We want to build a three-head CNC wood router and sell it to door makers and furniture shops, about 50 machines a year. Their trouble is batches of equal parts: one cutter at a time is too slow, and walking over to change tools is worse. It has to take panels up to 2.7 x 1.3 m and 50 mm thick, with up to 300 kg on the table, and cut three equal parts up to 600 mm wide side by side. Each head needs 9 kW at the cutter, 24,000 rpm, and at least seven tools that it changes by itself. Feed should reach 30 m/min both ways, and finished parts should be within 0.2 mm.

Shops are crowded. Keep everything that moves or sticks out inside 7 m wide by 4 m deep, under a 3.3 m ceiling, and below 5.5 t in all. It goes in with a 2.5 t forklift, in sections if need be. Customers have 380 V three-phase with 38 kW to spare, air at 6 bar, a vacuum pump with a 60 mm hose, and a 180 mm dust main. Dust must be drawn off at every cutter. Our electrical shop supplies the control cabinet with inverters and drives, so bring everything to plugs at the machine's base. The operator wants the controls on a stand that can be rolled about. After an emergency stop nothing may drop, and nothing may start by itself when the air comes back.

On money: parts and labour should stay under 45,000 euros without the cabinet. These buyers compare us with simple single-head machines, so spend where it shows in the cut and keep the rest plain. We have a normal fabrication shop and buy in what others make better. How you lay it out is up to you.

---

**What the cutters ask of the frame**

A 9 kW spindle at 18,000 rpm gives 9,000 / (2π x 300) = 4.8 N m. On a 12 mm cutter that is 4.8 / 0.006 = 800 N, or 2.4 kN with three heads cutting together. This is the design load for X and Y. The other loads are 300 kg on the table and the weight of three heads hanging from one carriage.

**Moving the table, not the gantry**

A travelling gantry would save depth, but it would drag beam, columns and heads along, an estimated 2.5 t. At 2 m/s² that takes 5 kN before any cutting. The table and its load are about 900 kg and take 1.8 kN. The price is depth: a 1,500 mm table with 1,500 mm of travel sweeps 3 m, which the 4 m allow. So the gantry stands still and the table runs between its columns.

The table is 3,000 x 1,500 mm, and the middle spindle reaches all of it. The heads stand 680 mm apart, so three 600 mm parts fit side by side.

**A frame that 50 machines can pay for**

Cast iron would damp better, but patterns for a 4.5 m beam are hard to recover at this volume and price. Bed, columns and beam are welded from S235 tube and plate. Bed, beam, carriage and Z slide are stress-relieved before their seats are milled. The columns bolt to the bed and the beam to the columns, so they can be lifted singly. The bed's main tubes weigh 26.9 m x 41 kg/m = 1.1 t.

The beam is a 350 x 520 x 10 mm tube, with I = 6.5 x 10⁸ mm⁴ upright. With 10 kN of carriage and heads in the middle of 3,760 mm it sags F L³ / 48 E I = 0.08 mm. A 2.4 kN cut bends it back by about 0.04 mm. The columns' feet stand outboard, which widens the stance and leaves the table its passage.

The table overhangs its rails by 610 mm. 800 N on the end of a single 50 x 100 mm rim tube would bend it 0.15 mm even if it were held rigidly at the rail. A 40 x 100 mm tube welded along its inside brings that down to 0.09 mm. The runners carry the front rim 585 mm ahead of the nearest guide blocks. The same load there would bend a runner alone by 1.2 mm; with a table rib welded along its top it bends 0.06 mm.

**A screw for Y, a rack for X**

Y uses a 40 x 20 ball screw, 1,790 mm between bearings. Its 15 N m servo gives 2π x 15 / 0.02 x 0.9 = 4.2 kN. At 1,500 rpm the table does 30 m/min, just below the screw's permissible speed of about 1,600 rpm.

X travels 3,000 mm. A like screw 3.2 m long would be limited to 1,600 x (1,790 / 3,200)² = 500 rpm, or 10 m/min. X therefore has a module 2 rack behind the beam, out of the chips. A 30-tooth pinion advances 200 mm a turn through a 10:1 reducer. The 9.55 N m servo gives 95.5 / 0.0318 x 0.93 = 2.8 kN and the same 30 m/min. The reducer's 3 arcmin of play is 0.03 mm at the rack.

Size 30 rails carry X, Y and Z. Each lies against a milled shoulder or in a milled recess.

**One servo for height, three air lifts**

Three servo-driven Z axes would let every head cut at its own depth, but they mean two more motors, screws and drives. Equal parts don't need that. One Z slide carries all three heads, and an 80 mm air cylinder lowers each head that is in use by 160 mm, until a stop screw under its slide lands on a steel block. Idle heads stay up.

Two 100 mm cylinders balance the slide. At 4.2 bar they lift 2 x 7,363 mm² x 0.42 = 6.2 kN, enough for about 630 kg. A 40 litre receiver keeps that force within 6% over the stroke. The braked servo on a 32 x 10 screw adds 5.4 kN.

**Tools that travel with each head**

A tool rack at the side would serve the heads in turn and cost travel each time. Instead each head carries an eight-station disc, which an air shuttle brings 200 mm back to the spindle. All three change at once. A stop pin catches the lift at the fork's level.

Stored tools hang over the work, so their length matters. With a holder 50 mm long and tools up to 125 mm, the longest stored tool still passes 5 mm over the panel while any other tool cuts as deep as its holder allows.

**Holding panels and catching dust**

The table's middle tube is also the vacuum header. It feeds six valved zones of 1,000 x 750 mm. Routed PVC plates spread the vacuum under bare 16 mm MDF boards, which are cheap to replace.

Each spindle has a brush shoe with its own cylinder: up round the nose to cut, down out of the magazine's way for a change. Three gated 140 mm ports lead into a folded sheet manifold on the carriage, with a 180 mm outlet.

**Made and bought**

Plates are laser-cut, most covers folded from 2 mm DC01, and tubes sawn. Head bases and slides are milled from 6061, because every kilogram there loads Z and X. Rails, screws, rack, reducer, motors, spindles, cylinders and valves are bought.

**Cables and the stop**

Eight cables and two hoses run in a drag chain behind the beam, each in its own lane. The chain bends at 200 mm radius, ten times the thickest cable, and a flanged roller carries its upper run when the carriage is at the right. All cabinet leads end in keyed connectors on a floor duct.

Lift, shoe, stop pin, shuttle and dust gate valves centre and vent without current. Check valves hold lifts and shoes, and a spring brake holds Z.

**Building and servicing it**

The bed is levelled first, then Y rails, screw and table go on. Pedestal, tail block, nut yoke and table blocks are joined over 5 mm plates ground to the measured gap, so nothing is forced into line. Columns and beam follow, then carriage, Z slide, heads, manifold and cables. Seven nipples at the table's back edge grease Y; a pump oils the carriage.

**Check against the brief**

The model that follows has neither the fence nor the hose to the dust main; both hold up its release.

- Panel size and three parts at once: met, 3,000 x 1,500 mm and 680 mm pitch.
- 50 mm thickness: met with the 108 mm tools fitted, which reach 58 mm below their holders; 90 mm ones would reach only 40 mm. Cuts under 25 mm deep, also the first passes in a thicker panel, take the 90 mm tools, because the brushes end 23 mm above the tips of the longer ones and would hang clear of the wood.
- 300 kg: met when spread over the table, with about 2.9 kN on the most loaded guide block, rated for about 38 kN; piled on one overhanging corner it could bend the table by roughly 2,940 / 800 x 0.2 = 0.7 mm, so that is to be tested once the table is stiffer.
- Spindles: met, 9 kW and 24,000 rpm. At full torque near 12,000 rpm three 12 mm cutters could ask 3.6 kN, more than X gives continuously, so the control must lower the feed there.
- Seven tools: met, eight.
- 30 m/min: met on X, at the motor's rated speed. Y is unproven: its screw then turns only about 6% below an estimated permissible speed, which its maker must confirm, or it must be thicker.
- 0.2 mm: to be tested. 800 N on a front corner of the table moves it 0.09 mm by the rim and, with the overhang's leverage, 0.11 mm by the runners, 0.2 mm in all if the rim is held rigidly at the rail. Its bend between the rails, 1,780 mm apart, can add up to 0.09 x 1,780 / 610 = 0.26 mm. The table's ends and other ribs take part of that load, but the give of the frame behind comes on top, so the corners are doubtful. Rims and runners must be deepened until a sum for the whole frame stays inside 0.2 mm.
- Space: met by the machine itself, about 6.5 x 3.6 m with cables and the parked console, and 2,915 mm high; still open with the fence and the hose to the dust main. The drag chain swings about 0.3 m past the beam's left end, so 400 mm must stay free there.
- Mass: to be weighed. The pieces add up to about 4,940 kg, and the fence and the hose to the dust main come on top, with 560 kg left for them. Forklift: not shown. The bed, about 1.5 t, has its middle 915 mm out on the forks, and a 2.5 t truck is usually rated at 500 mm, so its load chart must be checked.
- 38 kW: missed at full load without a limit in the control. If all motors pulled their rated power at once, shaft power of 32.3 kW at 85% efficiency would be 38 kW, and the 24 V supplies ask up to 0.4 kW more. The control must therefore slow the feed before the total passes 38 kW. The electrical shop still has to add this limit and the one for X.
- Air, vacuum and plugs: met, with cylinders for 6 bar, a 60 mm vacuum stub and four connectors for the cabinet.
- Dust main: missed. The 180 mm outlet has the right size, but it travels 3 m with the carriage. A flexible hose must lead from there to the main, hung so that it follows the carriage; its length and path under the 3.3 m ceiling have to be worked out.
- Dust at every cutter: not shown with three gates open. The 140 mm hoses then get (180 / 140)² / 3 = 55% of the main's air speed, so the usual 20 m/s for chips asks 36 m/s there. The buyer must state the flow; if it is too low, hoses and ports shrink to about 100 mm. Each shoe has a hose to its port; the right one runs in front of its head's valve box, because its port lies 500 mm further in.
- Rolling controls: met. The console is parked 0.6 m beyond the carriage's reach, which leaves room for the fence between them; beside the table it would block the last 250 mm of X.
- Safe stop: brake and check valves keep everything up, to be tested. No restart with the air: met. The dust gates have 5/3 valves with a vented centre, like the lifts; impulse valves would keep their last position, and a gate caught half way would finish its stroke. Guarding: missed. A fence must close off table, carriage and drag chain, with an interlocked door that stays locked until the cutters stand still; whether it fits into 7 x 4 m has to be worked out.
- 45,000 euros: not costed. Welded frame, shared Z and air lifts serve it, but parts and hours have to be priced before release.

design.py (build123d, millimetres) builds the pieces and their assembly, and ends with product, the parts list, where each made piece names the folder of its shop programs. Its other words: bodies: what moves as one, the first standing still; joins: how the copies of a body hold; joints: a tree, each at 0 in the pose drawn; flexible: thin and springy; stops: copies that meet at the end of a range; couples: gears, screws, belts and cables; springs: their two ends; cables: drawn only; order: each copy with the way it comes from, and how far; show: about six seconds of the product at work; bends: pressed aside as the other moves; carries: the load of its use; yearly: how many are made in a year; spec: the ratings, loads, sizes and flows of such a product; drives: what moves each axis; tools: tool points with their payload; unit: two parts of one bought reducer or screw; tolerances: datums, sizes and fits that matter, by piece. Part 1 of 6:

FILE: design.py
"""Three-head CNC wood router with a fixed gantry, a moving vacuum table and a tool magazine on each head."""

import re
from contextlib import contextmanager
from math import acos, atan2, cos, degrees, hypot, pi, radians, sin, tan

from build123d import *


# ---------------------------------------------------------------- Named sizes
# Stock. A tube is (width, height, wall, corner radius).
SHEET, PLATE, HEAVY = 2, 20, 25
BEND = 2 * SHEET  # outside radius of a fold
SEAT, SHOULDER, SEAT_BAR = 24, 4, 30  # rail seats and their datum shoulders, milled from bar once it is welded on
X_SEAT_L, Y_SEAT_L = 1120, 1280  # the bars are butted lengths, each within the mill's travel
FACING, SHIM, DOWEL = 2, 5, (8, 40)  # stock on a welded pad; a fitting plate, ground to the measured gap; the pin of a joint that is set
STRUT = (40, 40, 3, 5)
SLIP, LEAD_IN = 0.04, 0.5  # play of a pilot in its bore, and the chamfer at its mouth
EDGE_BREAK, HAND_HOLE = 0.3, 60  # cut edges are broken at the bench, also round openings from that size
TUMBLE_L, TUMBLE_VOLUME = 200, 150000  # smaller pieces are tumbled instead

# Travels
X_TRAVEL, Y_TRAVEL, Z_TRAVEL = (-1500, 1500), (-735, 765), (-100, 150)
LIFT_TRAVEL = (-80, 80)  # down to cut, 0 on the stop pin to meet the fork, up to leave the holder in it
SHOE_TRAVEL = (-115, 105)  # down for a tool change, where tools of 125 mm pass over it; up round the spindle's nose to cut
SHUTTLE_TRAVEL, GATE_TRAVEL, PIN_TRAVEL = 200, 140, 30
Z_TRIP, Z_OVERRUN = 2, 6  # past each end of Z: to its limit switch, and to its buffers
Y_TRIP, Y_OVERRUN = 5, 10  # and of Y

# Profile rails to ISO 12090: size 30 with flanged blocks, size 25 with square ones
GUIDE_30 = dict(w=28, h=26, pitch=80, under_head=14, block=(98, 90), top=42, holes=(52, 72))
GUIDE_25 = dict(w=23, h=22, pitch=60, under_head=13, block=(84, 48), top=40, holes=(35, 35))
X_RAIL_L, Y_RAIL_L, Z_RAIL_L, LIFT_RAIL_L = 2240, 2520, 760, 460  # each X rail is two butted lengths

# Bed: two halves, each of two tiers of mitred tube
FLOOR_GAP = 50
BED_TUBE = (100, 250, 8, 12)
BED_X, BED_GAP, BED_FRONT = 915, 150, -1535
BED_L = 2800
BED_Y, BED_BACK = BED_FRONT + BED_L / 2, BED_FRONT + BED_L
HALF_W, HALF_X = BED_X - BED_GAP, (BED_X + BED_GAP) / 2
TIER_Z = [FLOOR_GAP + BED_TUBE[1] * k for k in (0.5, 1.5)]
BED_TOP = FLOOR_GAP + 2 * BED_TUBE[1]
BED_RIB_Y = [BED_Y + 630 * k for k in range(-2, 3)]
BED_TIE_Y = [BED_Y + 1165 * k for k in (-1, 0, 1)]
WAY_COVER, WAY_SCREW_PITCH = (605, 2630), 460
FOOT, FOOT_SCREW, FOOT_PITCH = 125, 38, 1360
PAD_D, PAD_H, PAD_FLOOR, PAD_SEAT, PAD_EDGE = 90, 14, 10, 17, 3
CENTRE_TUBE = (200, 80, 10, 15)
CENTRE_TOP = FLOOR_GAP + BED_TUBE[1] + CENTRE_TUBE[1]
END_FRAME, END_FRAME_Z = (200, 410, 10), 340
CAP, CAP_BAR, CAP_BAR_X = (375, 356, 6), 25, 175
CAP_Y, CAP_APRON = (-1368, 678), (270, 28)
Y_RAIL_X, Y_RAIL_Y, Y_RAIL_Z = 890, BED_FRONT + Y_RAIL_L / 2, BED_TOP + SEAT
RAIL_END, RAIL_END_HOLES = (50, 104, 4), 42
SIDE_TRAY, SIDE_TRAY_L, SIDE_TRAY_AT = (120, 30, 2), 1560, (1135, -690, 335)
SIDE_ARM, SIDE_ARM_L, SIDE_ARM_Y = (100, 40, 4), 280, (-1350, -650, 50)
TRAY_CABLE_D, TRAY_FLOOR = 12, SIDE_TRAY_AT[2] + SIDE_TRAY[2]
SADDLE, SADDLE_Y, SADDLE_SCREWS = (52, 16, 6), -480, 36  # holds the fixed end of the table's cable, just behind the reach of its loop

# Screw drives; Y and Z share housing, bearings and coupling
SERVO_FLANGE, SERVO_SPIGOT, SERVO_CIRCLE, SERVO_SHAFT, SERVO_EAR = 130, 110, 145, 22, 12  # 130 mm servo flange
DRIVE_L, DRIVE_PILOT, DRIVE_BOLTS = 110, 85, 100
DRIVE_THROAT, DRIVE_ROOM, SPIGOT_DEPTH = 46, (80, 22), 6  # the coupling's room: diameter and floor
JOURNAL, SCREW_END = 25, 20
THRUST_D, THRUST_W = 52, 15  # bearings 7205 and 6205
BEARING_CAP_T, BEARING_CAP_CIRCLE = 8, 68
DRIVE_NOSE = 0.3 - PLATE  # ends short, so that the cap clamps the outer rings
COUPLING_D, COUPLING_L, COUPLING_AT = 56, 64, 30
KEY_HOLE_D, KEY_HOLE_Z = 22, (COUPLING_AT + 12, COUPLING_AT + COUPLING_L - 12)
Y_SCREW = dict(d=40, lead=20, body=63, flange=93, circle=78, ear=15, length=85, holes=(-45, -15, 15, 45))  # nut to DIN 69051
Z_SCREW = dict(d=32, lead=10, body=50, flange=80, circle=65, ear=12, length=58, holes=(-45, 0, 45))  # nut to DIN 69051
Y_SCREW_Z, Y_DRIVE_Y, Y_TAIL_Y = 475, 560, -1230
PEDESTAL_W, PEDESTAL_TOP, TAIL_T, TAIL_FOOT = 160, 545, 30, 25
TAIL_BLOCK_Y = Y_TAIL_Y + 5 - TAIL_T / 2
PEDESTAL_FOOT, PEDESTAL_BOLTS, PEDESTAL_Y = (180, 296, PLATE - FACING), (150, 264), Y_DRIVE_Y + 90
BEARING_SOLE = CENTRE_TOP + SHIM
PEDESTAL_BASE = BEARING_SOLE + PEDESTAL_FOOT[2]
PEDESTAL_DOWELS, TAIL_DOWELS = (90, PEDESTAL_BOLTS[1]), (112, 0)  # they pass the shims with play
SCREW_COVER = (170, 30, 2)
YOKE_W, YOKE_T, YOKE_Y, YOKE_BOTTOM, YOKE_PAD_Y = 280, 80, -360, 415, -430
Y_SWITCH_Y = [YOKE_Y + end + s * (YOKE_T / 2 + Y_TRIP) for s, end in zip((-1, 1), Y_TRAVEL)]
Y_END_BUFFER, BUFFER_BRACKET = (56, 70), (64, 100)  # a pair takes the loaded table's 200 J in 30 mm; steel meets after 45
Z_SCREW_Y, Z_SCREW_L, Z_BUFFER_X = -180, 420, 30
Z_STOP, Z_STOP_Z, Z_STOP_SCREWS, Z_BUFFER = (170, 30, 35), 1295, (-70, -20, 20, 70), (30, 30)
NUT_HOUSING, NUT_BAR = (140, 90, 37), 40  # faced on both sides from bar
NUT_PAD = (150, 100, HEAVY - FACING)  # its seat on the cross beam, faced square to the Z blocks' seats

# Table
TABLE_W, TABLE_D, TABLE_Y = 3000, 1500, -560
TABLE_TUBE, RUNNER, INNER_RIM = (50, 100, 6, 9), (40, 50, 4, 6), (40, 100, 5, 7.5)
TABLE_RIB_X = [*[500 * k for k in range(-2, 3)], -Y_RAIL_X, Y_RAIL_X]  # the last two stand on the runners
TABLE_RIB_L = (TABLE_D - 3 * TABLE_TUBE[0]) / 2 - INNER_RIM[0]
Y_BLOCK_Y = (-700, -320, 60)
Y_BLOCK_TOP = Y_RAIL_Z + GUIDE_30["top"]
TABLE_UNDER = Y_BLOCK_TOP + PLATE + RUNNER[1]
TABLE_Z, TABLE_FRAME_TOP = TABLE_UNDER + TABLE_TUBE[1] / 2, TABLE_UNDER + TABLE_TUBE[1]
ZONE = (TABLE_W / 3, TABLE_D / 2, 28)
GROOVE, GROOVE_DEPTH, GROOVE_PITCH, GRID = 6, 4.4, 50, (900, 600)
TRUNK, TRUNK_DEPTH = 20, 12  # three channels of 240 mm2 lead from the port to the grid
GASKET, GASKET_W, GASKET_H = (960, 670, 30), 10, 6  # the spoilboard squeezes it by 27%
PORT_AT, PORT_D, VALVE_BORE = (200, 300), 32, 25
ZONE_X = [ZONE[0] * k for k in (-1, 0, 1)]
SPOILBOARD = 16
VACUUM_X, VACUUM_D, VACUUM_L = 1085, 60, 60
GREASE_BLOCK, GREASE_X, GREASE_PITCH = (190, 30, 22), -1100, 22
TABLE_BOX, TABLE_BOX_LID, TABLE_BOX_EARS, TABLE_BOX_SCREWS = (80, 80, 55), 10, (120, 24, 8), 100  # under the header, over the side tray
TABLE_BOX_WALL, TABLE_GLAND_L, TABLE_GLAND_DROP, TABLE_STRIP, TABLE_STRIP_Y = 3, 22, 26, (60, 20, 33), -20

# Columns and beam; y = 0 is the face of the X rails
BEAM_TUBE, BEAM_L, BEAM_UNDER = (350, 520, 10, 20), 4500, 1100
BEAM_FRONT = GUIDE_30["h"] + SEAT
BEAM_Y, BEAM_BACK = BEAM_FRONT + BEAM_TUBE[0] / 2, BEAM_FRONT + BEAM_TUBE[0]
BEAM_Z, BEAM_TOP = BEAM_UNDER + BEAM_TUBE[1] / 2, BEAM_UNDER + BEAM_TUBE[1]
DIAPHRAGM_X = (1575, BEAM_L / 2 - 20)
COLUMN_X, COLUMN_D, COLUMN_T = 1880, 330, 10
COLUMN_HEAD, COLUMN_SOLE = (-295, 295), (-145, 470)  # inner and outer edge, from COLUMN_X
COLUMN_TOP = BEAM_UNDER - HEAVY - PLATE
COLUMN_H = COLUMN_TOP - FLOOR_GAP
COLUMN_LEAN = [degrees(atan2(sole - head, COLUMN_H)) for sole, head in zip(COLUMN_SOLE, COLUMN_HEAD)]
COLUMN_SIDE_L, COLUMN_RIB_W, COLUMN_RIB_Z = 1010, 570, (400, 720)
COLUMN_CAP, COLUMN_BOLTS, DOWEL_D, DOWEL_X = (700, 430), (640, 380), 12, -325
COLUMN_FOOT, COLUMN_FOOT_X, COLUMN_SCREW_Y, ANCHOR_X = (220, 590), (-70, 360), 260, -45
TIE_TUBE, TIE_FLANGE, TIE_BOLTS = (200, 200, 8, 12), (320, 224), (264, 150)
TIE_START = BED_X + HEAVY + PLATE
X_RAIL_Z, X_SEAT_W, X_SEAT_DROP = (1185, 1600), 50, 5
BUFFER_BLOCK, BUFFER_H, BUFFER_X, BUFFER_Z = (115, 50, 80), 30, 2220, 1332
BUFFER_D, BUFFER_OUT, STRIKER = 56, 60, (60, 100, 15)
TRAY_POST, TRAY_POST_X, TRAY_Y = (100, 140, 6, 9), 2130, 130
TRAY_FOOT, TRAY_FOOT_X = (290, 120, 12), 2100
TRAY_BEARER, TRAY, TRAY_Z = (110, 65, 5), (120, 50, 2), 1790
TROUGH, TROUGH_L, TROUGH_AT = (180, 50, 2), 4180, (-440, 750, 1280)  # it runs on under the chain's bend at the left end of X
TROUGH_ARM_X = [-2100 + 1200 * k for k in range(4)]
TROUGH_ARM_L = TROUGH_AT[1] + TROUGH[0] / 2 - BEAM_BACK
DUCT, DUCT_L, DUCT_AT = (300, 120, 2), 1300, (2450, 710, STRUT[1])
DUCT_END, DUCT_TOP, DUCT_RISER_X = DUCT_AT[0] + DUCT_L / 2, DUCT_AT[2] + DUCT[1], 2000
DUCT_LID_L, DUCT_BEARER_X, DUCT_CABLE_DROP = 870, (2270, 2800), 26
SOCKETS = {name: (56 * k, 0) for k, name in enumerate(("panel", "signals", "encoders", "servos", "spindles"), -2)}
DUCT_STAY_L = DUCT_AT[1] - DUCT[0] / 2 - BEAM_Y - COLUMN_D / 2
GAUGE_X, GAUGE_Z, GAUGE_BRACKET, TUBE_WAY = 1897, 825, (60, 50, 4, 6), 14
AIR_UNIT_X, AIR_UNIT_Z = 1850, 780

# X drive: module 2 helical rack on the back of the beam
RACK_L, RACK_W, RACK_PITCH_Y, RACK_Z, RACK_SCREW_PITCH = 1000, 24, 452, 1574, 125
PINION_TEETH, PINION_FEED, REDUCER_RATIO, REDUCER_L = 30, 200, 10, 150
RACKS, REDUCER_SHAFT, REDUCER_KEY = 4, 32, 10
PINION_L, PINION_WASHER = 45, (45, 6)
REDUCER_PLATE, REDUCER_SLOTS, MESH_RANGE, JACK_BLOCK = (180, 180, 15), (148, 148), 6, (50, 16, 25)
PINION_R = PINION_FEED / (2 * pi)
PINION_Y = RACK_PITCH_Y + PINION_R
BRIDGE_W, BRIDGE_BACK, BRIDGE_Z, BRIDGE_RIB_X = 550, 600, 1640, 258
BRIDGE_TOP, PINION_GUARD = BRIDGE_Z + PLATE, (130, 90, 75)
BRIDGE_FLANGE, BRIDGE_BOLT_X, BRIDGE_BOLT_Z, BRIDGE_WAY_Y = (BRIDGE_W, 120, PLATE - FACING), (150, 232), (1682, 1745), 42
BRIDGE_HOLDS = [(x, y) for x in (-140, 140) for y in (-130, 20)]  # holes that hold it on the mill
DOG, DOG_X, DOG_Y = (180, 20, 16), 1620, (90, 130)  # each end has a lane of its own, and its dog holds the switch right into the buffer
OIL_PUMP_AT = (168, 400)

# Carriage and Z slide
RECESS, RAIL_PLAY = 1, 0.4  # depth of the milled seats, and their width over a rail's
CARRIAGE_W, CARRIAGE_Z = 1000, (1100, 1840)
CARRIAGE_BACK = GUIDE_30["h"] - GUIDE_30["top"] + RECESS
CARRIAGE_FRONT = CARRIAGE_BACK - HEAVY
BRIDGE_FRONT = CARRIAGE_BACK + BRIDGE_FLANGE[2]
RAIL_TAB = (60, 40)  # carries each Z rail on below the plate
X_BLOCK_X, Z_RAIL_X, Z_BLOCK_Z = 330, 450, (1230, 1500)
Z_RAIL_Y, Z_RAIL_Z = CARRIAGE_FRONT + RECESS, CARRIAGE_Z[0] - RAIL_TAB[1] + Z_RAIL_L / 2
OIL_WAYS, OIL_WAY_D = (480, 120), 6.6  # they hold both plates on the mill, and later pass oil line and earth wire
SHELF_D, SHELF_TOP, SHELF_GUSSET_X = 245, CARRIAGE_Z[1] + PLATE, 110
Z_PLATE_Z = (1110, 1570)
Z_SWITCH_LEAD = 3  # a switch changes over with the Z plate's top edge this far below its axis
Z_SWITCH_X, Z_SWITCH_Z = 200, [Z_PLATE_Z[1] + Z_SWITCH_LEAD + end + s * Z_TRIP for s, end in zip((-1, 1), Z_TRAVEL)]
Z_PLATE_BACK = Z_RAIL_Y - GUIDE_30["top"] + RECESS
Z_PLATE_FRONT = Z_PLATE_BACK - HEAVY
CROSS_TUBE, CROSS_L = (250, 250, 10, 15), 1720
CROSS_Y, CROSS_Z, CROSS_TOP = Z_PLATE_FRONT - CROSS_TUBE[0] / 2, Z_PLATE_Z[1] - CROSS_TUBE[1] / 2, Z_PLATE_Z[1]
CROSS_FRONT, NUT_SEAT_Z = Z_PLATE_FRONT - CROSS_TUBE[0], CROSS_TOP + NUT_PAD[2]
BALANCE = dict(bore=100, barrel=112, cap=120, holes=89, length=438, stroke=300, ends=(60, 35), spigot=(55, 38, 4), rod_out=51)  # ISO 15552: B, L2, VA; WH
LIFT = dict(bore=80, barrel=85, cap=94, holes=72, length=298, stroke=170, ends=(32, 32), spigot=(45, 33, 4), rod_out=46)  # ISO 15552
ROD_D, ROD_THREAD, ROD_FREE, ROD_BOSS = 25, (20, 1.5, 40), 18, (50, 50, 45)
BALANCE_X, BALANCE_TOP = 340, SHELF_TOP + BALANCE["length"]
JUNCTION, JUNCTION_Y, JUNCTION_ARM_X, JUNCTION_ARM_L = (980, 190, 270), 155, 200, 350
JUNCTION_Z = SHELF_TOP + STRUT[1]
JUNCTION_TOP, JUNCTION_BACK = JUNCTION_Z + JUNCTION[2], JUNCTION_Y + JUNCTION[1] / 2
JUNCTION_GLAND_X = (-430, -350, -80, 0, 300, 380)  # two for each head
JUNCTION_AIR_X, JUNCTION_MIDDLE = 230, JUNCTION_Z + JUNCTION[2] / 2
GLAND_PLATE_W, INLET_X, OUTLET_X, OUTLET_DZ = 360, (-330, -250), -175, 40
GLAND_PLATE_X = (GLAND_PLATE_W - JUNCTION[0]) / 2
AIR_INLET_X, LIP, LID_GAP, LID_GASKET = -420, 24, 2, 3  # each lid squeezes its gasket by a third
JUNCTION_LID = (JUNCTION[0] - GLAND_PLATE_W - 2, JUNCTION[2])
IN_JUNCTION = {"Remote IO module": (-345, 140, 240), "Terminal strip": (25, 125, 284), "Signal strip": (25, 187, 284), "Valve island": (340, 125, 220)}  # x, y, screw pitch
POWER_TERMINALS, SIGNAL_TERMINALS, SILENCER = 32, 50, (20, 35)
GLAND_THREAD, GLAND_H, GROMMET_D, SEAL_D, LUG_L = (50, 1.5, 14), 40, 32, 40, 22

# X drag chain: the slope of each link, from the carriage round the bend to the trough
LINK_PITCH, LINK_H, LINK_T, CHAIN_INSIDE, CHAIN_TONGUE = 84, 80, 6, (144, 60), (60, 3)
LINK_SLOPES = [0, 10, *[13] * 4, *[17] * 8, 37, 61, 85, 109, 133, 157, *[180] * 11]
CHAIN_ARM_L, CHAIN_ARM_X = 800, -JUNCTION[0] / 2 - SHEET - STRUT[0] / 2
CHAIN_PINS = [(CHAIN_ARM_X - CHAIN_TONGUE[0] - LINK_PITCH * sum(cos(radians(slope)) for slope in LINK_SLOPES[:k]),
               TROUGH_AT[2] + TROUGH[2] + LINK_H / 2 + LINK_PITCH * sum(sin(radians(slope)) for slope in LINK_SLOPES[k:])) for k in range(len(LINK_SLOPES) + 1)]
CHAIN_ARM_Z, CHAIN_ANCHOR_X = CHAIN_PINS[0][1] - (LINK_H + STRUT[1]) / 2, round(CHAIN_PINS[-1][0] + CHAIN_TONGUE[0])
CHAIN_CLAMP, CHAIN_RISE = (30, 160, 72), LINK_H / 2 - CHAIN_TONGUE[1]
SEPARATOR_T, SEPARATOR_Y, LANE_TIER = 2, (-51, -21, 5, 19, 37, 55), 14  # a shelf parts the lanes between the last four
CHAIN_LANES = {"air": (16, -62, 0), "balance": (22, -36, 0), "encoders": (20, -8, 0), "bus": (10, 12, LANE_TIER), "24 V": (10, 12, -LANE_TIER),
               "X servo": (12, 28, LANE_TIER), "Z servo": (12, 28, -LANE_TIER), "spindle 1": (13, 46, LANE_TIER), "spindle 2": (13, 46, -LANE_TIER),
               "spindle 3": (13, 64, 0)}  # diameter, y, and height over the pins in the trough
CHAIN_SCREWS = [(0, CHAIN_LANES[lane][1]) for lane in ("air", "spindle 1")]
INLET_HOLES = {"Signal gland": {"encoders": (-8, 0), "bus": (10, 7), "24 V": (10, -7)},
               "Power gland": {"X servo": (-10, 7), "Z servo": (-10, -7), "spindle 1": (4, 12), "spindle 2": (4, -12), "spindle 3": (13, 0)}}
ROLLER, ROLLER_FLANGE, ROLLER_AXLE, ROLLER_COLLAR = (90, 174), (120, 5), 20, (30, 12)  # carries the upper run in the right part of X; diameters and widths
ROLLER_X, ROLLER_BAR, ROLLER_PLAY, ROLLER_GAP = -300, 30, 1, 15  # the chain arm passes over its flanges by that gap
ROLLER_Z = round(CHAIN_ARM_Z) - STRUT[1] / 2 - ROLLER_GAP - ROLLER_FLANGE[0] / 2
ROLLER_W = ROLLER[1] + 2 * ROLLER_FLANGE[1]
ROLLER_OUT = ROLLER_W / 2 + ROLLER_PLAY + ROLLER_COLLAR[1]
ROLLER_ARM_L, ROLLER_POST_L = TROUGH_AT[1] + ROLLER_OUT + ROLLER_BAR + 10 - BEAM_BACK, ROLLER_Z + 25 - TROUGH_AT[2]
RECEIVER, RECEIVER_X, RECEIVER_Z, RECEIVER_FEET, RECEIVER_FOOT_T, RECEIVER_OUT = (300, 640), -2040, 560, 700, 8, 170

# Dust manifold
POST, POST_FOOT_T, POST_TOP = (70, 70, 3, 6), 8, 2790
MANIFOLD_W, MANIFOLD_D, MANIFOLD_BACK = 1040, 218, -382
MANIFOLD_Z, EAVES_Z, RIDGE_Z, RIDGE = 2700, 2805, 2915, (500, 138)
ROOF_DROP, ROOF_RUNS = RIDGE_Z - EAVES_Z, ((MANIFOLD_W - RIDGE[0]) / 2, MANIFOLD_D - RIDGE[1])  # at the sides, and in front
DUST_X, DUST_Y, DUST_D, COLLAR_L = (-420, 0, 420), -490, 140, 165
OUTLET_D, OUTLET_Z = 180, 2806
GATE, GATE_T, GATE_GAP, BLADE_W, BLADE_FRONT = (184, 190), 5, 3, 150, -280
GATE_UNDER = MANIFOLD_Z - GATE_GAP - GATE_T
GATE_CYLINDER, GATE_CYLINDER_Y = (30, 180), -165
GATE_ROD_Z = GATE_UNDER - GATE_CYLINDER[0] / 2

# Heads; x is counted from each spindle's axis
HEAD_X = (-680, 0, 680)
HEAD_PAD, HEAD_BOLTS = (290, 210, HEAVY - FACING), (256, 150)
BASE_X, BASE_Z, BASE_RECESS = (-176, 114), (1020, 1642), 2
BASE_BACK = CROSS_FRONT - HEAD_PAD[2]
BASE_FRONT, BASE_Y = BASE_BACK - HEAVY, BASE_BACK - HEAVY / 2
LIFT_RAIL_X, LIFT_RAIL_Y, LIFT_RAIL_Z, LIFT_BLOCK_Z = 60, BASE_FRONT + BASE_RECESS, 1330, (1230, 1430)
FOOT_PLATE, FOOT_BOLTS = (60, 50, 65), (26, 28)
DEPTH_SCREW_X, PIN_X = -92, -140  # one screw lands on the foot plate and sets the depth of cut, another on the stop pin and sets the fork's level
DEPTH_SCREW_Z = BASE_Z[0] + FOOT_PLATE[1] - LIFT_TRAVEL[0]
SLIDE_W, SLIDE_Z, SLIDE_EAR = 200, (DEPTH_SCREW_Z + 20, 1485), (60, 55, 12)
PIN_D, PIN_NOSE, PIN_SCREWS, PIN_REACH = 32, 46, 52, 85
PIN_Z = DEPTH_SCREW_Z - PIN_D / 2
SLIDE_BACK = LIFT_RAIL_Y - GUIDE_25["top"]
SLIDE_FRONT, LIFT_Y = SLIDE_BACK - HEAVY, SLIDE_BACK - HEAVY / 2
ROD_BLOCK = (90, 35, 25)
TOP_PLATE_X, TOP_PLATE_D, TOP_PLATE_T, STOP_X = (-90, 170), 175, 15, 72
HEEL, HEEL_BOLTS = (180, 60, 50), (60, 32)  # behind the base, under the cylinder plate
LIFT_Z = BASE_Z[1] + TOP_PLATE_T
VALVE_BOX, VALVE_BOX_X, VALVE_BOX_Z = (152, 114, 145), 24, LIFT_Z + LIFT["length"]
VALVE_BOX_FRONT, VALVE_BOX_BACK, VALVE_BOX_TOP = LIFT_Y - VALVE_BOX[1] / 2, LIFT_Y + VALVE_BOX[1] / 2, VALVE_BOX_Z + VALVE_BOX[2]
LIFT_VALVE_X, SIDE_HOLE, VALVE_LID_SCREWS = 76, 31, (-62, 38, 66)
VALVE_BLOCK, VALVE_TOP = ((-84, 18), 60, (12, 28)), 48
VALVE_COILS = [(x, 11 * k) for x in (-72, 6) for k in range(-2, 3)][:-1]  # two each for lift, stop pin, shuttle and shoe, one for the taper's air
BOARD, BOARD_HOLES, BOARD_X, BOARD_Z, STANDOFF = (140, 70, 1.6), (130, 60), VALVE_BOX_X, VALVE_BOX_Z + 84, 8
BOARD_INLET, BOARD_INPUTS, BOARD_OUTPUTS = (-58, 19), (1.1, 24), [(-33 + 11 * k, -24) for k in range(len(VALVE_COILS))]  # plugs
CHAIN_X, HOOD_W = 136, 70
SPINDLE_Y, NOSE_Z, NOSE_D, NOSE_L, SPINDLE_W, SPINDLE_L = -545, 1070, 100, 120, 142, 410
SPINDLE_FLANGE_T, SPINDLE_DOWELS = 24, [(86, 255), (-86, 320)]  # the flange has a hole for the first and a slot for the second
SPINDLE_SOCKET, SENSOR_SOCKET, TOOL_L = (84, -645, 1440), (84, -630, 1480), 108
TAPER_D, TAPER_L = 31.75, 48.4  # ISO 30, 7:24
COVER_X, COVER_Z, COVER_STEP, COVER_FRONT, COVER_D = (-78, 165), (1410, 1612), (70, 1472), -700, 50
ARM_FRONT, ARM_Z = -1000, (1195, 1410)
SHUTTLE, SHUTTLE_FRONT, SHUTTLE_Z, SLIDER_T = (70, 455, 100), -1015, 1250, 20
SLIDER_FACE = BASE_X[0] + SHUTTLE[0] + SLIDER_T
SLIDER_L, SHUTTLE_SPARE, SHUTTLE_STOP = 120, 5, 11  # the stroke left behind the stop screw, and this screw's distance from the cylinder
ARM_RIB, ARM_RIB_Z = [(0, 0), (0, -380), (15, -380), (48, -220), (48, -25), (74, -25), (74, 0)], 1318
SIDE_COVER, SIDE_COVER_X, SIDE_COVER_Y = (600, 220, 110), -215, -710
SIDE_COVER_TOP = ARM_Z[1] + SHEET
RISER, RISER_X, RISER_FRONT, RISER_Y, RISER_AIR_Z = (80, 283, 76), -156, -490, -448, 1595
HANGER, HANGER_Z = (60, 200, 12), 1270
SHOE_CYLINDER, SHOE_BORE, SHOE_GUIDES, SHOE_PLATE = (42, 93, 260), 25, (16, 68), (38, 91, 10)
SHOE_CYLINDER_X, SHOE_CYLINDER_Z = SLIDE_W / 2 + HANGER[2] + SHOE_CYLINDER[0] / 2, SHOE_TRAVEL[1] + SHOE_PLATE[2] + 6
SHOE_R, SHOE_L, SHOE_TURN, SHOE_TOP, SHOE_T, SHOE_BAND, BRUSH_Z, STUB_L = 92, 255, 15, 975, 6, 29, 880, 85
BRISTLE_ROW = (4.5, 1.5)  # from the band's outside, and thickness
STUB_AT = (SHOE_L * cos(radians(SHOE_TURN)), SPINDLE_Y + SHOE_L * sin(radians(SHOE_TURN)))
HOSE_Z, HOSE_PITCH, HOSE_CUFF = (SHOE_TOP + 20, 2630), 52, 110

# Magazines
STATIONS, POCKET_R = 8, 160
MAGAZINE_Y = SPINDLE_Y - POCKET_R - SHUTTLE_TRAVEL
GUARD_R, GUARD_H, GUARD_T, GUARD_EDGE, GUARD_TOP = 215, 117, 1.5, 15, 1185
GUARD_NOTCH, GUARD_SLOT, GUARD_BORE, GUARD_SCREWS = (140, 82), 124, 42, (110, 90)
HOOD_R, HOOD_H, HOOD_BACK, HOOD_SEAM = 95, 217, 70, 197
HOOD_NOTCH = (136, 117)  # for the shuttle's slider
HUB_H, HUB_FLOOR, HUB_BEARING = 85, 15, (47, 12)  # bearing 6005
GEAR_MODULE, GEAR_TEETH, BACKLASH, GEAR_T, GEAR_Z = 2, (21, 84), 0.08, 12, 1148
GEAR_CENTRES = GEAR_MODULE * sum(GEAR_TEETH) // 2
INDEX_Y = MAGAZINE_Y - GEAR_CENTRES
STATION_R, STATION_HOLE = 68, 14  # the holes that the station switch counts
HOME_AT = (50 * cos(pi / STATIONS), -50 * sin(pi / STATIONS))  # the one hole that the home switch sees
DISC_R, DISC_T, DISC_Z, FORK_T, FORK_SCREW_R, HUB_CIRCLE = 125, 6, 1062, 8, 105, 52
DISC_PILOT, DISC_PLAY, WHEEL_PILOT, HUB_THROAT = 30, 0.3, 32, 40
INDEX_PILOT, INDEX_SHAFT, INDEX_HUB, INDEX_SCREW_Z = 30, 12, (30, 28), 21

# Console, in its own frame
CONSOLE = Pos(3500, -1070) * Rot(0, 0, 47)
CART, CART_H, CART_TOP, CASTOR_PITCH, CASTOR_PLATE = 540, 110, 230, 466, (70, 70, 12)
STAND, STAND_Y, STAND_TOP = (286, 200), -40, 900
DESK_W, DESK = 520, [(65, 900), (-150, 900), (-150, 980), (35, 1405), (215, 1405)]
DESK_SLOPE = degrees(atan2(DESK[3][1] - DESK[2][1], DESK[3][0] - DESK[2][0]))
DESK_FACE = Pos(0, DESK[2][0], DESK[2][1] - STAND_TOP) * Rot(DESK_SLOPE, 0, 0)
CONTROL, CONTROL_V, PANEL, PANEL_V, BEZEL = (436, 186), 328, (436, 132), 150, 10
STOP_AT, STOP_THREAD, BUTTON_AT = (155, -8), (22, 1, 70), [(40, 40), (150, 40)]
HANDLE_L, HANDLE_Z = 350, 940
CONDUIT_D, CONDUIT_AT = 54, (0, -250)

# ISO 261 coarse pitch, ISO 273 clearance hole, ISO 4762 head and key
METRIC = {3: (0.5, 3.4, 5.5, 2.5), 4: (0.7, 4.5, 7, 3), 5: (0.8, 5.5, 8.5, 4), 6: (1, 6.6, 10, 5), 8: (1.25, 9, 13, 6),
          10: (1.5, 11, 16, 8), 12: (1.75, 13.5, 18, 10), 16: (2, 17.5, 24, 14), 20: (2.5, 22, 30, 17)}
SENSOR_THREAD, SENSOR_GAP = (12, 1, 60), 2
YOKE_SENSOR_GAP = 1  # the Y switches face aluminium, which shortens their range
STATION_TOP = GEAR_Z + GEAR_T + SENSOR_GAP + SENSOR_THREAD[2]
RIVET_NUT = {4: (6, 8), 5: (7, 9), 6: (9, 10)}  # hole, and length as set

# ---------------------------------------------------------------- Layout: where each copy stands, in the order of assembly
UP, DOWN, LEFT, RIGHT, FRONT, BACK = (0, 0, 1), (0, 0, -1), (-1, 0, 0), (1, 0, 0), (0, -1, 0), (0, 1, 0)
SIDES = (-1, 1)
PLACES, COPIES, LINK, THREADS = {}, {}, {}, {}
FIXINGS, JOINS, ORDER = [], [], []


def at(x, y, z, up=UP, along=None):
    """A place whose z axis points along up, and whose x axis points along along."""
    return Location(Plane((x, y, z), x_dir=along or (BACK if abs(up[0]) == 1 else RIGHT), z_dir=up))


def heads(x, y, z, up=UP, along=None):
    return [at(head + x, y, z, up, along) for head in HEAD_X]


def each(link):
    return [f"{link} {k + 1}" for k in range(len(HEAD_X))]


def on(places, spots, z=0):
    """The spots (x, y) at height z of each of the places."""
    return [place * Pos(x, y, z) for place in places for x, y in spots]


def under(places, spots, z=0):
    return [place * Rot(180, 0, 0) for place in on(places, spots, z)]


def corners(w, h):
    return [(i * w / 2, j * h / 2) for i in SIDES for j in SIDES]


def circle(d, count=4, start=45):
    return [(d / 2 * cos(radians(start + 360 * k / count)), d / 2 * sin(radians(start + 360 * k / count))) for k in range(count)]


def nut_holes(size):
    return [spot for angle in size["holes"] for spot in circle(size["circle"], 2, angle)]


def row(length, pitch, y=0):
    gaps = int((length - 25) // pitch)
    return [((k - gaps / 2) * pitch, y) for k in range(gaps + 1)]


def axis_of(place):
    return tuple(round(v, 6) + 0.0 for v in Plane(place).z_dir)


def way_in(way, travel):
    """One straight move, or a list of moves from the place outward."""
    return {"path": way} if isinstance(way, list) else {"from": way, "travel": travel}


def put(piece, link, places, way=UP, travel=3000, together=False):
    """Adds copies of a piece to a link (or one link for each head), as the next step of the assembly."""
    links, names = [link] if isinstance(link, str) else link, []
    for k, place in enumerate(places):
        PLACES.setdefault(piece, []).append(place)
        names.append(f"{piece}-{len(PLACES[piece])}")
        COPIES[names[-1]], LINK[names[-1]] = place, links[k * len(links) // len(places)]
    if together:
        ORDER[-1]["put"] += names
    else:
        ORDER.append({"put": list(names), **way_in(way, travel)})
    return names


def unit(fixed, moving, links, places, way=UP, travel=3000):
    """A bought unit with a fixed and a moving part, which go in together."""
    return put(fixed, links[0], places, way, travel), put(moving, links[1], places, together=True)


@contextmanager
def group(name, way=UP, travel=3000):
    """What is put inside is built aside, and goes in as one."""
    first = len(ORDER)
    yield
    ORDER[first:] = [{"group": name, "steps": ORDER[first:]}, {"put": [f"@{name}"], **way_in(way, travel)}]


def all_of(piece):
    return [f"{piece}-{k + 1}" for k in range(len(PLACES[piece]))] if isinstance(piece, str) else piece


def nearest(place, others):
    return sorted(all_of(others), key=lambda other: (COPIES[other].position - place.position).length)


def join(copies, others, how="weld", count=1):
    """Joins each copy to the nearest of the others."""
    JOINS.extend([name, other, how] for name in all_of(copies) for other in nearest(COPIES[name], others)[:count])
    return copies


def brings(step, copy):
    return copy in step.get("put", ()) or any(brings(inner, copy) for inner in step.get("steps", ()))


def screw(piece, seats, through, into, thread=None, sunk=False, together=False, rivet_nuts=0, lift=20):
    """Screws, or other threaded pieces, on their seats. The pieces that they pass and enter take their holes from here.
    A thin wall gets rivet nuts, so far under the seats, before it is covered."""
    if thread:
        THREADS[piece] = [{"male": True, "d": thread[0], "pitch": thread[1], "from": [0, 0, 0], "to": [0, 0, -thread[2]]}]
    else:
        d, length = map(int, re.search(r"M(\d+)x(\d+)", piece).groups())
        thread = (d, METRIC[d][0], length)
    FIXINGS.append(dict(seats=seats, through=through, into=into, thread=thread, sunk=sunk, rivet_nuts=rivet_nuts))
    names = []
    for way in dict.fromkeys(map(axis_of, seats)):
        alike = [seat for seat in seats if axis_of(seat) == way]
        links = [LINK[nearest(seat, into)[0]] for seat in alike]
        if rivet_nuts:
            join(put(f"Rivet nut M{thread[0]}", links, on(alike, MIDDLE, -rivet_nuts), way, 20), into, "crimp")
            cover = nearest(alike[0], through[-1])[0]
            ORDER.insert(next(k for k, step in enumerate(ORDER) if brings(step, cover)), ORDER.pop())
        names += put(piece, links, alike, way, thread[2] + lift, together)
    return names


def dowels(seats, through, into):
    """Dowels, flush with their seats, in holes that are reamed through both pieces once the joint is set."""
    FIXINGS.append(dict(seats=seats, through=through, into=into, thread=(DOWEL[0], 0, DOWEL[1]), sunk=False, rivet_nuts=0))
    links = [LINK[nearest(seat, into)[0]] for seat in seats]
    join(put("Dowel", links, under(seats, MIDDLE), axis_of(seats[0]), DOWEL[1] + 30), into, "press")


def diagonal(w, h):
    return [(s * w / 2, s * h / 2) for s in SIDES]


def column_edge(edge, z):
    """x of a column's inner (0) or outer (1) edge at height z, from COLUMN_X."""
    return COLUMN_SOLE[edge] + (COLUMN_HEAD[edge] - COLUMN_SOLE[edge]) * (z - FLOOR_GAP) / COLUMN_H


TIE_L = COLUMN_X + column_edge(0, TIER_Z[0]) - TIE_START
MIDDLE = [(0, 0)]
SEALS = {  # on the outer face of each sheet, in its own frame
    "Junction box": [at(0, JUNCTION[1] / 2, JUNCTION[2] - 32, BACK), *[at(s * JUNCTION_AIR_X, 50, JUNCTION[2]) for s in SIDES]],
    "Gland plate": [at(GLAND_PLATE_X - x, s * OUTLET_DZ, SHEET) for x in (OUTLET_X, AIR_INLET_X) for s in SIDES],
}
GROMMETS = {
    "Duct end": [at(y, DUCT_CABLE_DROP, SHEET) for y in (35, 80)],
    "Cable riser": [at(RISER[0] / 2, RISER_AIR_Z - SIDE_COVER_TOP - RISER[1] / 2, RISER_Y - RISER_FRONT, RIGHT)],
    "Console desk": [at(40 - DESK_W / 2, STAND_Y, 0, DOWN)],
}
TABLE_GLANDS = {  # bore, width across flats, place on the table's terminal box, and the way in to its terminals
    **{gland: (bore, flats, at(x, TABLE_BOX[1] / 2, TABLE_GLAND_DROP, BACK), (TABLE_BOX[1] - TABLE_STRIP[1]) / 2 - TABLE_STRIP_Y)
       for gland, bore, flats, x in (("tray", TRAY_CABLE_D, 24, 0), ("near valve", 5, 15, 25))},
    "far valves": (15, 27, at(-TABLE_BOX[0] / 2, TABLE_STRIP_Y, TABLE_GLAND_DROP, LEFT, UP), (TABLE_BOX[0] - TABLE_STRIP[0]) / 2),
}


EARTH_POINTS = {  # on masked, bare metal
    "Air unit pad": [at(AIR_UNIT_X - 115, BEAM_Y + COLUMN_D / 2 + COLUMN_T, AIR_UNIT_Z, BACK, DOWN)],
    "Yoke pad": [at(90, TABLE_Y, TABLE_UNDER - PLATE, DOWN)],
    "Motor bridge": [at(-200, 330, BRIDGE_TOP, UP, FRONT)],
    "Cross beam": [at(-140, Z_SCREW_Y, CROSS_TOP, UP, LEFT)],
    "Gland plate": [at(-260, JUNCTION_BACK + SHEET, JUNCTION_Z + 45, BACK)],
    "Junction box lid": [at(-60, JUNCTION_BACK + LID_GAP + SHEET, JUNCTION_Z + 45, BACK, LEFT)],
    "Valve box": heads(-30, VALVE_BOX_BACK - SHEET, VALVE_BOX_Z + 34, FRONT),
    "Manifold back": [at(-250, MANIFOLD_BACK + SHEET, MANIFOLD_Z + 60, BACK, DOWN)],
}


def lay_earth(into, sheet=False):
    places = EARTH_POINTS[into]
    put("Earth lug", LINK[f"{into}-1"], places, axis_of(places[0]), 20)
    screw("Cap screw M6x10", on(places, MIDDLE, 1), ["Earth lug"], into, rivet_nuts=int(sheet))


def lay_switches(link, seats, stand_out, through, into):
    """Proximity switches, each set to its gap and locked by a nut."""
    put("Switch nut", link, on(seats, MIDDLE, -stand_out), axis_of(seats[0]), 20)
    screw("Proximity switch", seats, through, into, SENSOR_THREAD)


def lay_buffers(link, stops, into):
    put("Buffer block", link, stops, FRONT)
    screw("Cap screw M10x90", on(stops, [(s * 40, 0) for s in SIDES], BUFFER_BLOCK[2]), ["Buffer block"], into)
    screw("End buffer", [stop * at(0, BUFFER_BLOCK[1] / 2, BUFFER_OUT, BACK) for stop in stops], [], "Buffer block", (10, 1.5, 18))


def lay_levelling(foot, seats):
    put("Lock nut M16", "frame", on(seats, MIDDLE, HEAVY), travel=40)
    screw("Levelling screw M16x80", on(seats, MIDDLE, 80 + PAD_FLOOR + HEAVY - FLOOR_GAP), [], foot)
    put("Levelling pad", "frame", on(seats, MIDDLE, HEAVY - FLOOR_GAP), DOWN, 30)


def lay_rails(rail, link, rails, length, seat, size=GUIDE_30):
    for place in rails:
        put(rail, link, [place], axis_of(place))
    screw("Cap screw M8x30" if size is GUIDE_30 else "Cap screw M6x25", on(rails, row(length, size["pitch"]), size["under_head"]), [rail], seat, sunk=True)


def lay_servo(axis, links, place, into):
    rotor = unit(f"{axis} servo stator", f"{axis} servo rotor", links, [place], axis_of(place))[1]
    screw("Cap screw M8x25", on([place], circle(SERVO_CIRCLE), SERVO_EAR), [f"{axis} servo stator"], into)
    return rotor


def lay_screw_drive(axis, link, place, plate):
    """Housing, bearing pair, lock nut, coupling and servo on the end of a ball screw."""
    way, back, links = axis_of(place), axis_of(place * Rot(180, 0, 0)), (link, f"{axis} screw")
    with group(f"{axis} drive housing", way):
        put("Drive housing", link, [place])
        for k in (1, 0):
            unit("Thrust bearing outer ring", "Thrust bearing inner ring", links, on([place], MIDDLE, k * THRUST_W - PLATE), back)
        put("Bearing cap", link, under([place], MIDDLE, -PLATE), back)
        screw("Cap screw M5x20", under([place], circle(BEARING_CAP_CIRCLE, start=22.5), -PLATE - BEARING_CAP_T), ["Bearing cap"], "Drive housing")
    screw("Cap screw M10x40", under([place], corners(DRIVE_BOLTS, DRIVE_BOLTS), -PLATE), [plate], "Drive housing")
    put("Shaft nut KM5", links[1], on([place], MIDDLE, 2 * THRUST_W - PLATE), way)
    coupling = join(put("Disc coupling", links[1], on([place], MIDDLE, COUPLING_AT), way), f"{axis} ball screw", "clamp")
    join(coupling, lay_servo(axis, links, place * Pos(0, 0, DRIVE_L), "Drive housing"), "clamp")

def lay_bed():
    inset = BED_TUBE[0] / 2
    for s in SIDES:
        below = None
        for z in TIER_Z:
            sides = put("Bed side tube", "frame", [at(s * HALF_X + i * (HALF_W / 2 - inset), BED_Y, z, UP, (0, i, 0)) for i in SIDES])
            ends = join(put("Bed end tube", "frame", [at(s * HALF_X, BED_Y - i * (BED_L / 2 - inset), z, UP, (i, 0, 0)) for i in SIDES]), sides, count=2)
            below = join(sides + ends, below) if below else sides + ends
        join(put("Bed rib", "frame", [at(s * HALF_X, y, BED_TOP - STRUT[1] / 2) for y in BED_RIB_Y]), sides, count=2)
    feet = [at(s * (BED_X - 5), BED_Y + k * FOOT_PITCH, FLOOR_GAP - HEAVY, UP, (s, 0, 0)) for s in SIDES for k in (-1, 0, 1)]
    feet += [at(s * (BED_GAP - 3), BED_Y + k * FOOT_PITCH, FLOOR_GAP - HEAVY, UP, (-s, 0, 0)) for s in SIDES for k in SIDES]
    join(put("Bed foot", "frame", feet, DOWN, 30), "Bed side tube")
    lay_levelling("Bed foot", on(feet, [(FOOT_SCREW, 0)]))
    ties = join(put("Bed tie", "frame", [at(0, y, TIER_Z[0]) for y in BED_TIE_Y]), "Bed side tube", count=2)
    join(ties, put("Centre beam", "frame", [at(0, BED_Y, CENTRE_TOP - CENTRE_TUBE[1] / 2, UP, BACK)]))
    brackets = [at(i * (BED_GAP - BUFFER_BRACKET[0] / 2), YOKE_Y + end + s * (YOKE_T / 2 + Y_OVERRUN + Y_END_BUFFER[1] + HEAVY), Y_SCREW_Z, (0, -s, 0))
                for s, end in zip(SIDES, Y_TRAVEL) for i in SIDES]
    join(put("Buffer bracket", "frame", brackets), "Bed side tube")
    frames = [at(0, BED_FRONT + END_FRAME[2], END_FRAME_Z, FRONT)]
    join(put("Centre end frame", "frame", frames), "Centre beam")
    seats = [at(s * Y_RAIL_X, Y_RAIL_Y, BED_TOP, UP, BACK) for s in SIDES]
    for k in (0.5, 1.5):
        join(put("Y rail seat", "frame", on(seats, [(k * Y_SEAT_L - Y_RAIL_L / 2, 0)])), "Bed side tube")
    join(put("Rail end plate", "frame", [at(s * Y_RAIL_X, BED_FRONT, Y_RAIL_Z - RAIL_END[1] / 2, FRONT) for s in SIDES], FRONT), "Bed end tube")
    join(put("Cap bar", "frame", [at(s * CAP_BAR_X, y, BED_TOP, UP, BACK) for s in SIDES for y in CAP_Y]), "Bed side tube")
    arms = join(put("Side tray arm", "frame", [at(BED_X + SIDE_ARM_L / 2, y, SIDE_TRAY_AT[2], DOWN) for y in SIDE_ARM_Y], RIGHT), "Bed side tube")
    join(arms, put("Side tray", "frame", [at(*SIDE_TRAY_AT, UP, BACK)]))
    join(put("Tie pad", "frame", [at(s * BED_X, BEAM_Y, TIER_Z[0], (s, 0, 0)) for s in SIDES]), "Bed side tube")
    covers = [at(s * HALF_X, BED_Y, BED_TOP) for s in SIDES]
    put("Way cover", "frame", covers)
    screw("Button screw M6x12", on(covers, [(s * WAY_SCREW_PITCH / 2, y - BED_Y) for s in SIDES for y in BED_RIB_Y], SHEET), ["Way cover"], "Bed rib", rivet_nuts=SHEET)
    saddle = [at(SIDE_TRAY_AT[0], SADDLE_Y, TRAY_FLOOR)]
    put("Cable saddle", "frame", saddle)
    screw("Cap screw M6x16", on(saddle, diagonal(SADDLE_SCREWS, 0), SADDLE[2]), ["Cable saddle"], "Side tray", rivet_nuts=SADDLE[2])
    blocks = [at(s * Y_RAIL_X, y, Y_RAIL_Z, UP, BACK) for s in SIDES for y in Y_BLOCK_Y]
    lay_rails("Y rail", "frame", on(seats, MIDDLE, SEAT), Y_RAIL_L, "Y rail seat")
    put("Guide block 30", "table", blocks, FRONT)
    face = YOKE_BOTTOM - YOKE_SENSOR_GAP
    lay_switches("frame", [at(70, y, face) for y in Y_SWITCH_Y], face - CENTRE_TOP, [], "Centre beam")
    screw("Y end buffer", on(brackets, MIDDLE, HEAVY), [], "Buffer bracket", (10, 1.5, 18))

    # Pedestal and tail block are lined up with the rails, each on its fitting plate, and then dowelled.
    sole = [at(0, PEDESTAL_Y, BEARING_SOLE)]
    put("Pedestal shim", "frame", on(sole, MIDDLE, -SHIM), BACK)
    with group("Y pedestal", BACK):
        foot = put("Pedestal foot", "frame", sole)
        plate = join(put("Y bearing plate", "frame", [at(0, Y_DRIVE_Y, Y_SCREW_Z, FRONT)]), foot)
        gussets = put("Bearing gusset", "frame", [at((s * (PEDESTAL_W - COLUMN_T) - COLUMN_T) / 2, Y_DRIVE_Y, PEDESTAL_BASE, RIGHT) for s in SIDES])
        join(gussets, plate + foot, count=2)
    screw("Cap screw M10x35", on(sole, corners(*PEDESTAL_BOLTS), PEDESTAL_FOOT[2]), ["Pedestal foot", "Pedestal shim"], "Centre beam")
    dowels(on(sole, diagonal(*PEDESTAL_DOWELS), PEDESTAL_FOOT[2]), ["Pedestal foot"], "Centre beam")
    drive, nut = at(0, Y_DRIVE_Y, Y_SCREW_Z, BACK, UP), at(0, YOKE_Y - YOKE_T / 2, Y_SCREW_Z, FRONT)
    with group("Y screw and yoke", [(0, -100, 0), (0, 0, 1000)]):
        put("Y ball screw", "Y screw", [drive])
        put("Y ball nut", "table", [nut], together=True)
        # The tail bearing is pressed on by its inner ring, with the screw's motor end on the anvil.
        inner = unit("Tail bearing outer ring", "Tail bearing inner ring", ("frame", "Y screw"), [at(0, Y_TAIL_Y, Y_SCREW_Z, FRONT)], FRONT, 100)[1]
        join(inner, "Y ball screw", "press")
        put("Nut yoke", "table", on([nut], MIDDLE, -YOKE_T), BACK)
        screw("Cap screw M8x30", on([nut], nut_holes(Y_SCREW), Y_SCREW["ear"]), ["Y ball nut"], "Nut yoke")
    lay_screw_drive("Y", "frame", drive, "Y bearing plate")
    sole = [at(0, TAIL_BLOCK_Y, BEARING_SOLE)]
    put("Tail shim", "frame", on(sole, MIDDLE, -SHIM), FRONT, 100)
    put("Tail block", "frame", [at(0, TAIL_BLOCK_Y - TAIL_T / 2, Y_SCREW_Z, BACK, LEFT)], FRONT, 100)  # slides over the bearing, lead-in first
    screw("Cap screw M8x40", on(sole, diagonal(PEDESTAL_BOLTS[0], 0), TAIL_FOOT), ["Tail block", "Tail shim"], "Centre beam")
    dowels(on(sole, diagonal(*TAIL_DOWELS), TAIL_FOOT), ["Tail block"], "Centre beam")
    put("Screw cover", "frame", [at(0, (Y_DRIVE_Y + Y_TAIL_Y - TAIL_T) / 2, PEDESTAL_TOP + SCREW_COVER[2], DOWN, BACK)], BACK)
    for into, y in (("Tail block", TAIL_BLOCK_Y), ("Y bearing plate", Y_DRIVE_Y - PLATE / 2)):
        screw("Button screw M6x12", [at(s * 25, y, PEDESTAL_TOP + SCREW_COVER[2]) for s in SIDES], ["Screw cover"], into)
    caps = [at(0, y, BED_TOP + CAP_BAR, UP, (-s, 0, 0)) for s, y in zip(SIDES, CAP_Y)]
    put("Centre cap", "frame", caps)
    screw("Button screw M6x16", on(caps, corners(2 * CAP_BAR_X, 260), CAP[2]), ["Centre cap"], "Cap bar")
    buffers = on(caps, [(s * 118, CAP[1] / 2 - 10) for s in SIDES], CAP[2])
    put("Y buffer", "frame", buffers)
    screw("Cap screw M6x16", on(buffers, [(s * 12, -8) for s in SIDES], 10), ["Y buffer"], "Centre cap", sunk=True)
    put("Centre end cover", "frame", on(frames, MIDDLE, END_FRAME[2]), FRONT)
    screw("Button screw M5x10", on(frames, [(s * 86, v) for s in SIDES for v in (-192, 50)], END_FRAME[2] + SHEET), ["Centre end cover"], "Centre end frame")
    return blocks


def lay_table(blocks):
    inset = TABLE_TUBE[0] / 2
    yoke = [at(0, YOKE_Y, TABLE_UNDER - PLATE)]
    put("Block shim", "table", on(blocks, MIDDLE, GUIDE_30["top"]))
    put("Yoke shim", "table", on(yoke, MIDDLE, -SHIM))
    with group("table frame"):
        rims = put("Table rim", "table", [at(0, TABLE_Y - s * (TABLE_D / 2 - inset), TABLE_Z, UP, (s, 0, 0)) for s in SIDES])
        ends = join(put("Table end", "table", [at(s * (TABLE_W / 2 - inset), TABLE_Y, TABLE_Z, UP, (0, s, 0)) for s in SIDES]), rims, count=2)
        header = join(put("Vacuum header", "table", [at(0, TABLE_Y, TABLE_Z)]), ends, count=2)
        inner = join(put("Inner rim", "table", [at(0, TABLE_Y + s * (TABLE_D / 2 - TABLE_TUBE[0] - INNER_RIM[0] / 2), TABLE_Z) for s in SIDES]), rims)
        join(inner, ends, count=2)
        join(put("Vacuum stub", "table", [at(VACUUM_X, TABLE_Y - inset, TABLE_Z, FRONT)]), header)
        ribs = put("Table rib", "table", [at(x, TABLE_Y + s * (inset + TABLE_RIB_L / 2), TABLE_Z, UP, BACK) for x in TABLE_RIB_X for s in SIDES])
        join(ribs, inner + header, count=2)
        runners = join(put("Table runner", "table", [at(s * Y_RAIL_X, TABLE_Y, TABLE_UNDER - RUNNER[1] / 2, UP, BACK) for s in SIDES], DOWN), rims + header, count=3)
        join(runners, ribs, count=2)
        join(put("Block pad", "table", on(blocks, MIDDLE, GUIDE_30["top"] + SHIM), DOWN), runners)
        join(put("Yoke pad", "table", [at(0, YOKE_PAD_Y, TABLE_UNDER - PLATE)], DOWN), ribs + header, count=2)
        lay_earth("Yoke pad")
        nipples = [at(GREASE_X, TABLE_Y + TABLE_D / 2 - inset, TABLE_UNDER, DOWN)]
        put("Grease block", "table", nipples, DOWN)
        screw("Cap screw M6x30", on(nipples, diagonal(GREASE_BLOCK[0] - 18, 0), GREASE_BLOCK[2]), ["Grease block"], "Table rim")
        box = [at(SIDE_TRAY_AT[0], TABLE_Y, TABLE_UNDER, DOWN)]
        unit("Table terminal box", "Table terminal strip", ("table", "table"), box, DOWN)
        screw("Cap screw M6x16", on(box, diagonal(TABLE_BOX_SCREWS, 0), TABLE_BOX_EARS[2]), ["Table terminal box"], "Vacuum header")
    screw("Cap screw M10x35", on(blocks, corners(*GUIDE_30["holes"]), GUIDE_30["top"] + PLATE), ["Block pad", "Block shim"], "Guide block 30")
    screw("Cap screw M12x50", on(yoke, corners(100, 50) + corners(230, 50), PLATE), ["Yoke pad", "Yoke shim"], "Nut yoke")
    zones = [at(x, TABLE_Y - s * ZONE[1] / 2, TABLE_FRAME_TOP, UP, (s, 0, 0)) for s in SIDES for x in ZONE_X]
    valves = [zone * at(PORT_AT[0], ZONE[1] / 2 - inset, -TABLE_TUBE[1] / 2, FRONT) for zone in zones]
    put("Zone valve", "table", valves)
    screw("Cap screw M6x16", on(valves, [(s * 44, 0) for s in SIDES], 8), ["Zone valve"], "Vacuum header")
    put("Vacuum plate", "table", zones)
    for into, s in (("Table rim", -1), ("Vacuum header", 1)):
        screw("Cap screw M6x25", on(zones, [(x, s * (ZONE[1] / 2 - 13)) for x in (-430, 0, 430)], 17), ["Vacuum plate"], into, sunk=True)
    put("Gasket cord", "table", on(zones, MIDDLE, ZONE[2] - GROOVE_DEPTH))
    join(put("Spoilboard", "table", [at(x, TABLE_Y, TABLE_FRAME_TOP + ZONE[2]) for x in ZONE_X]), "Vacuum plate", "rests", 2)
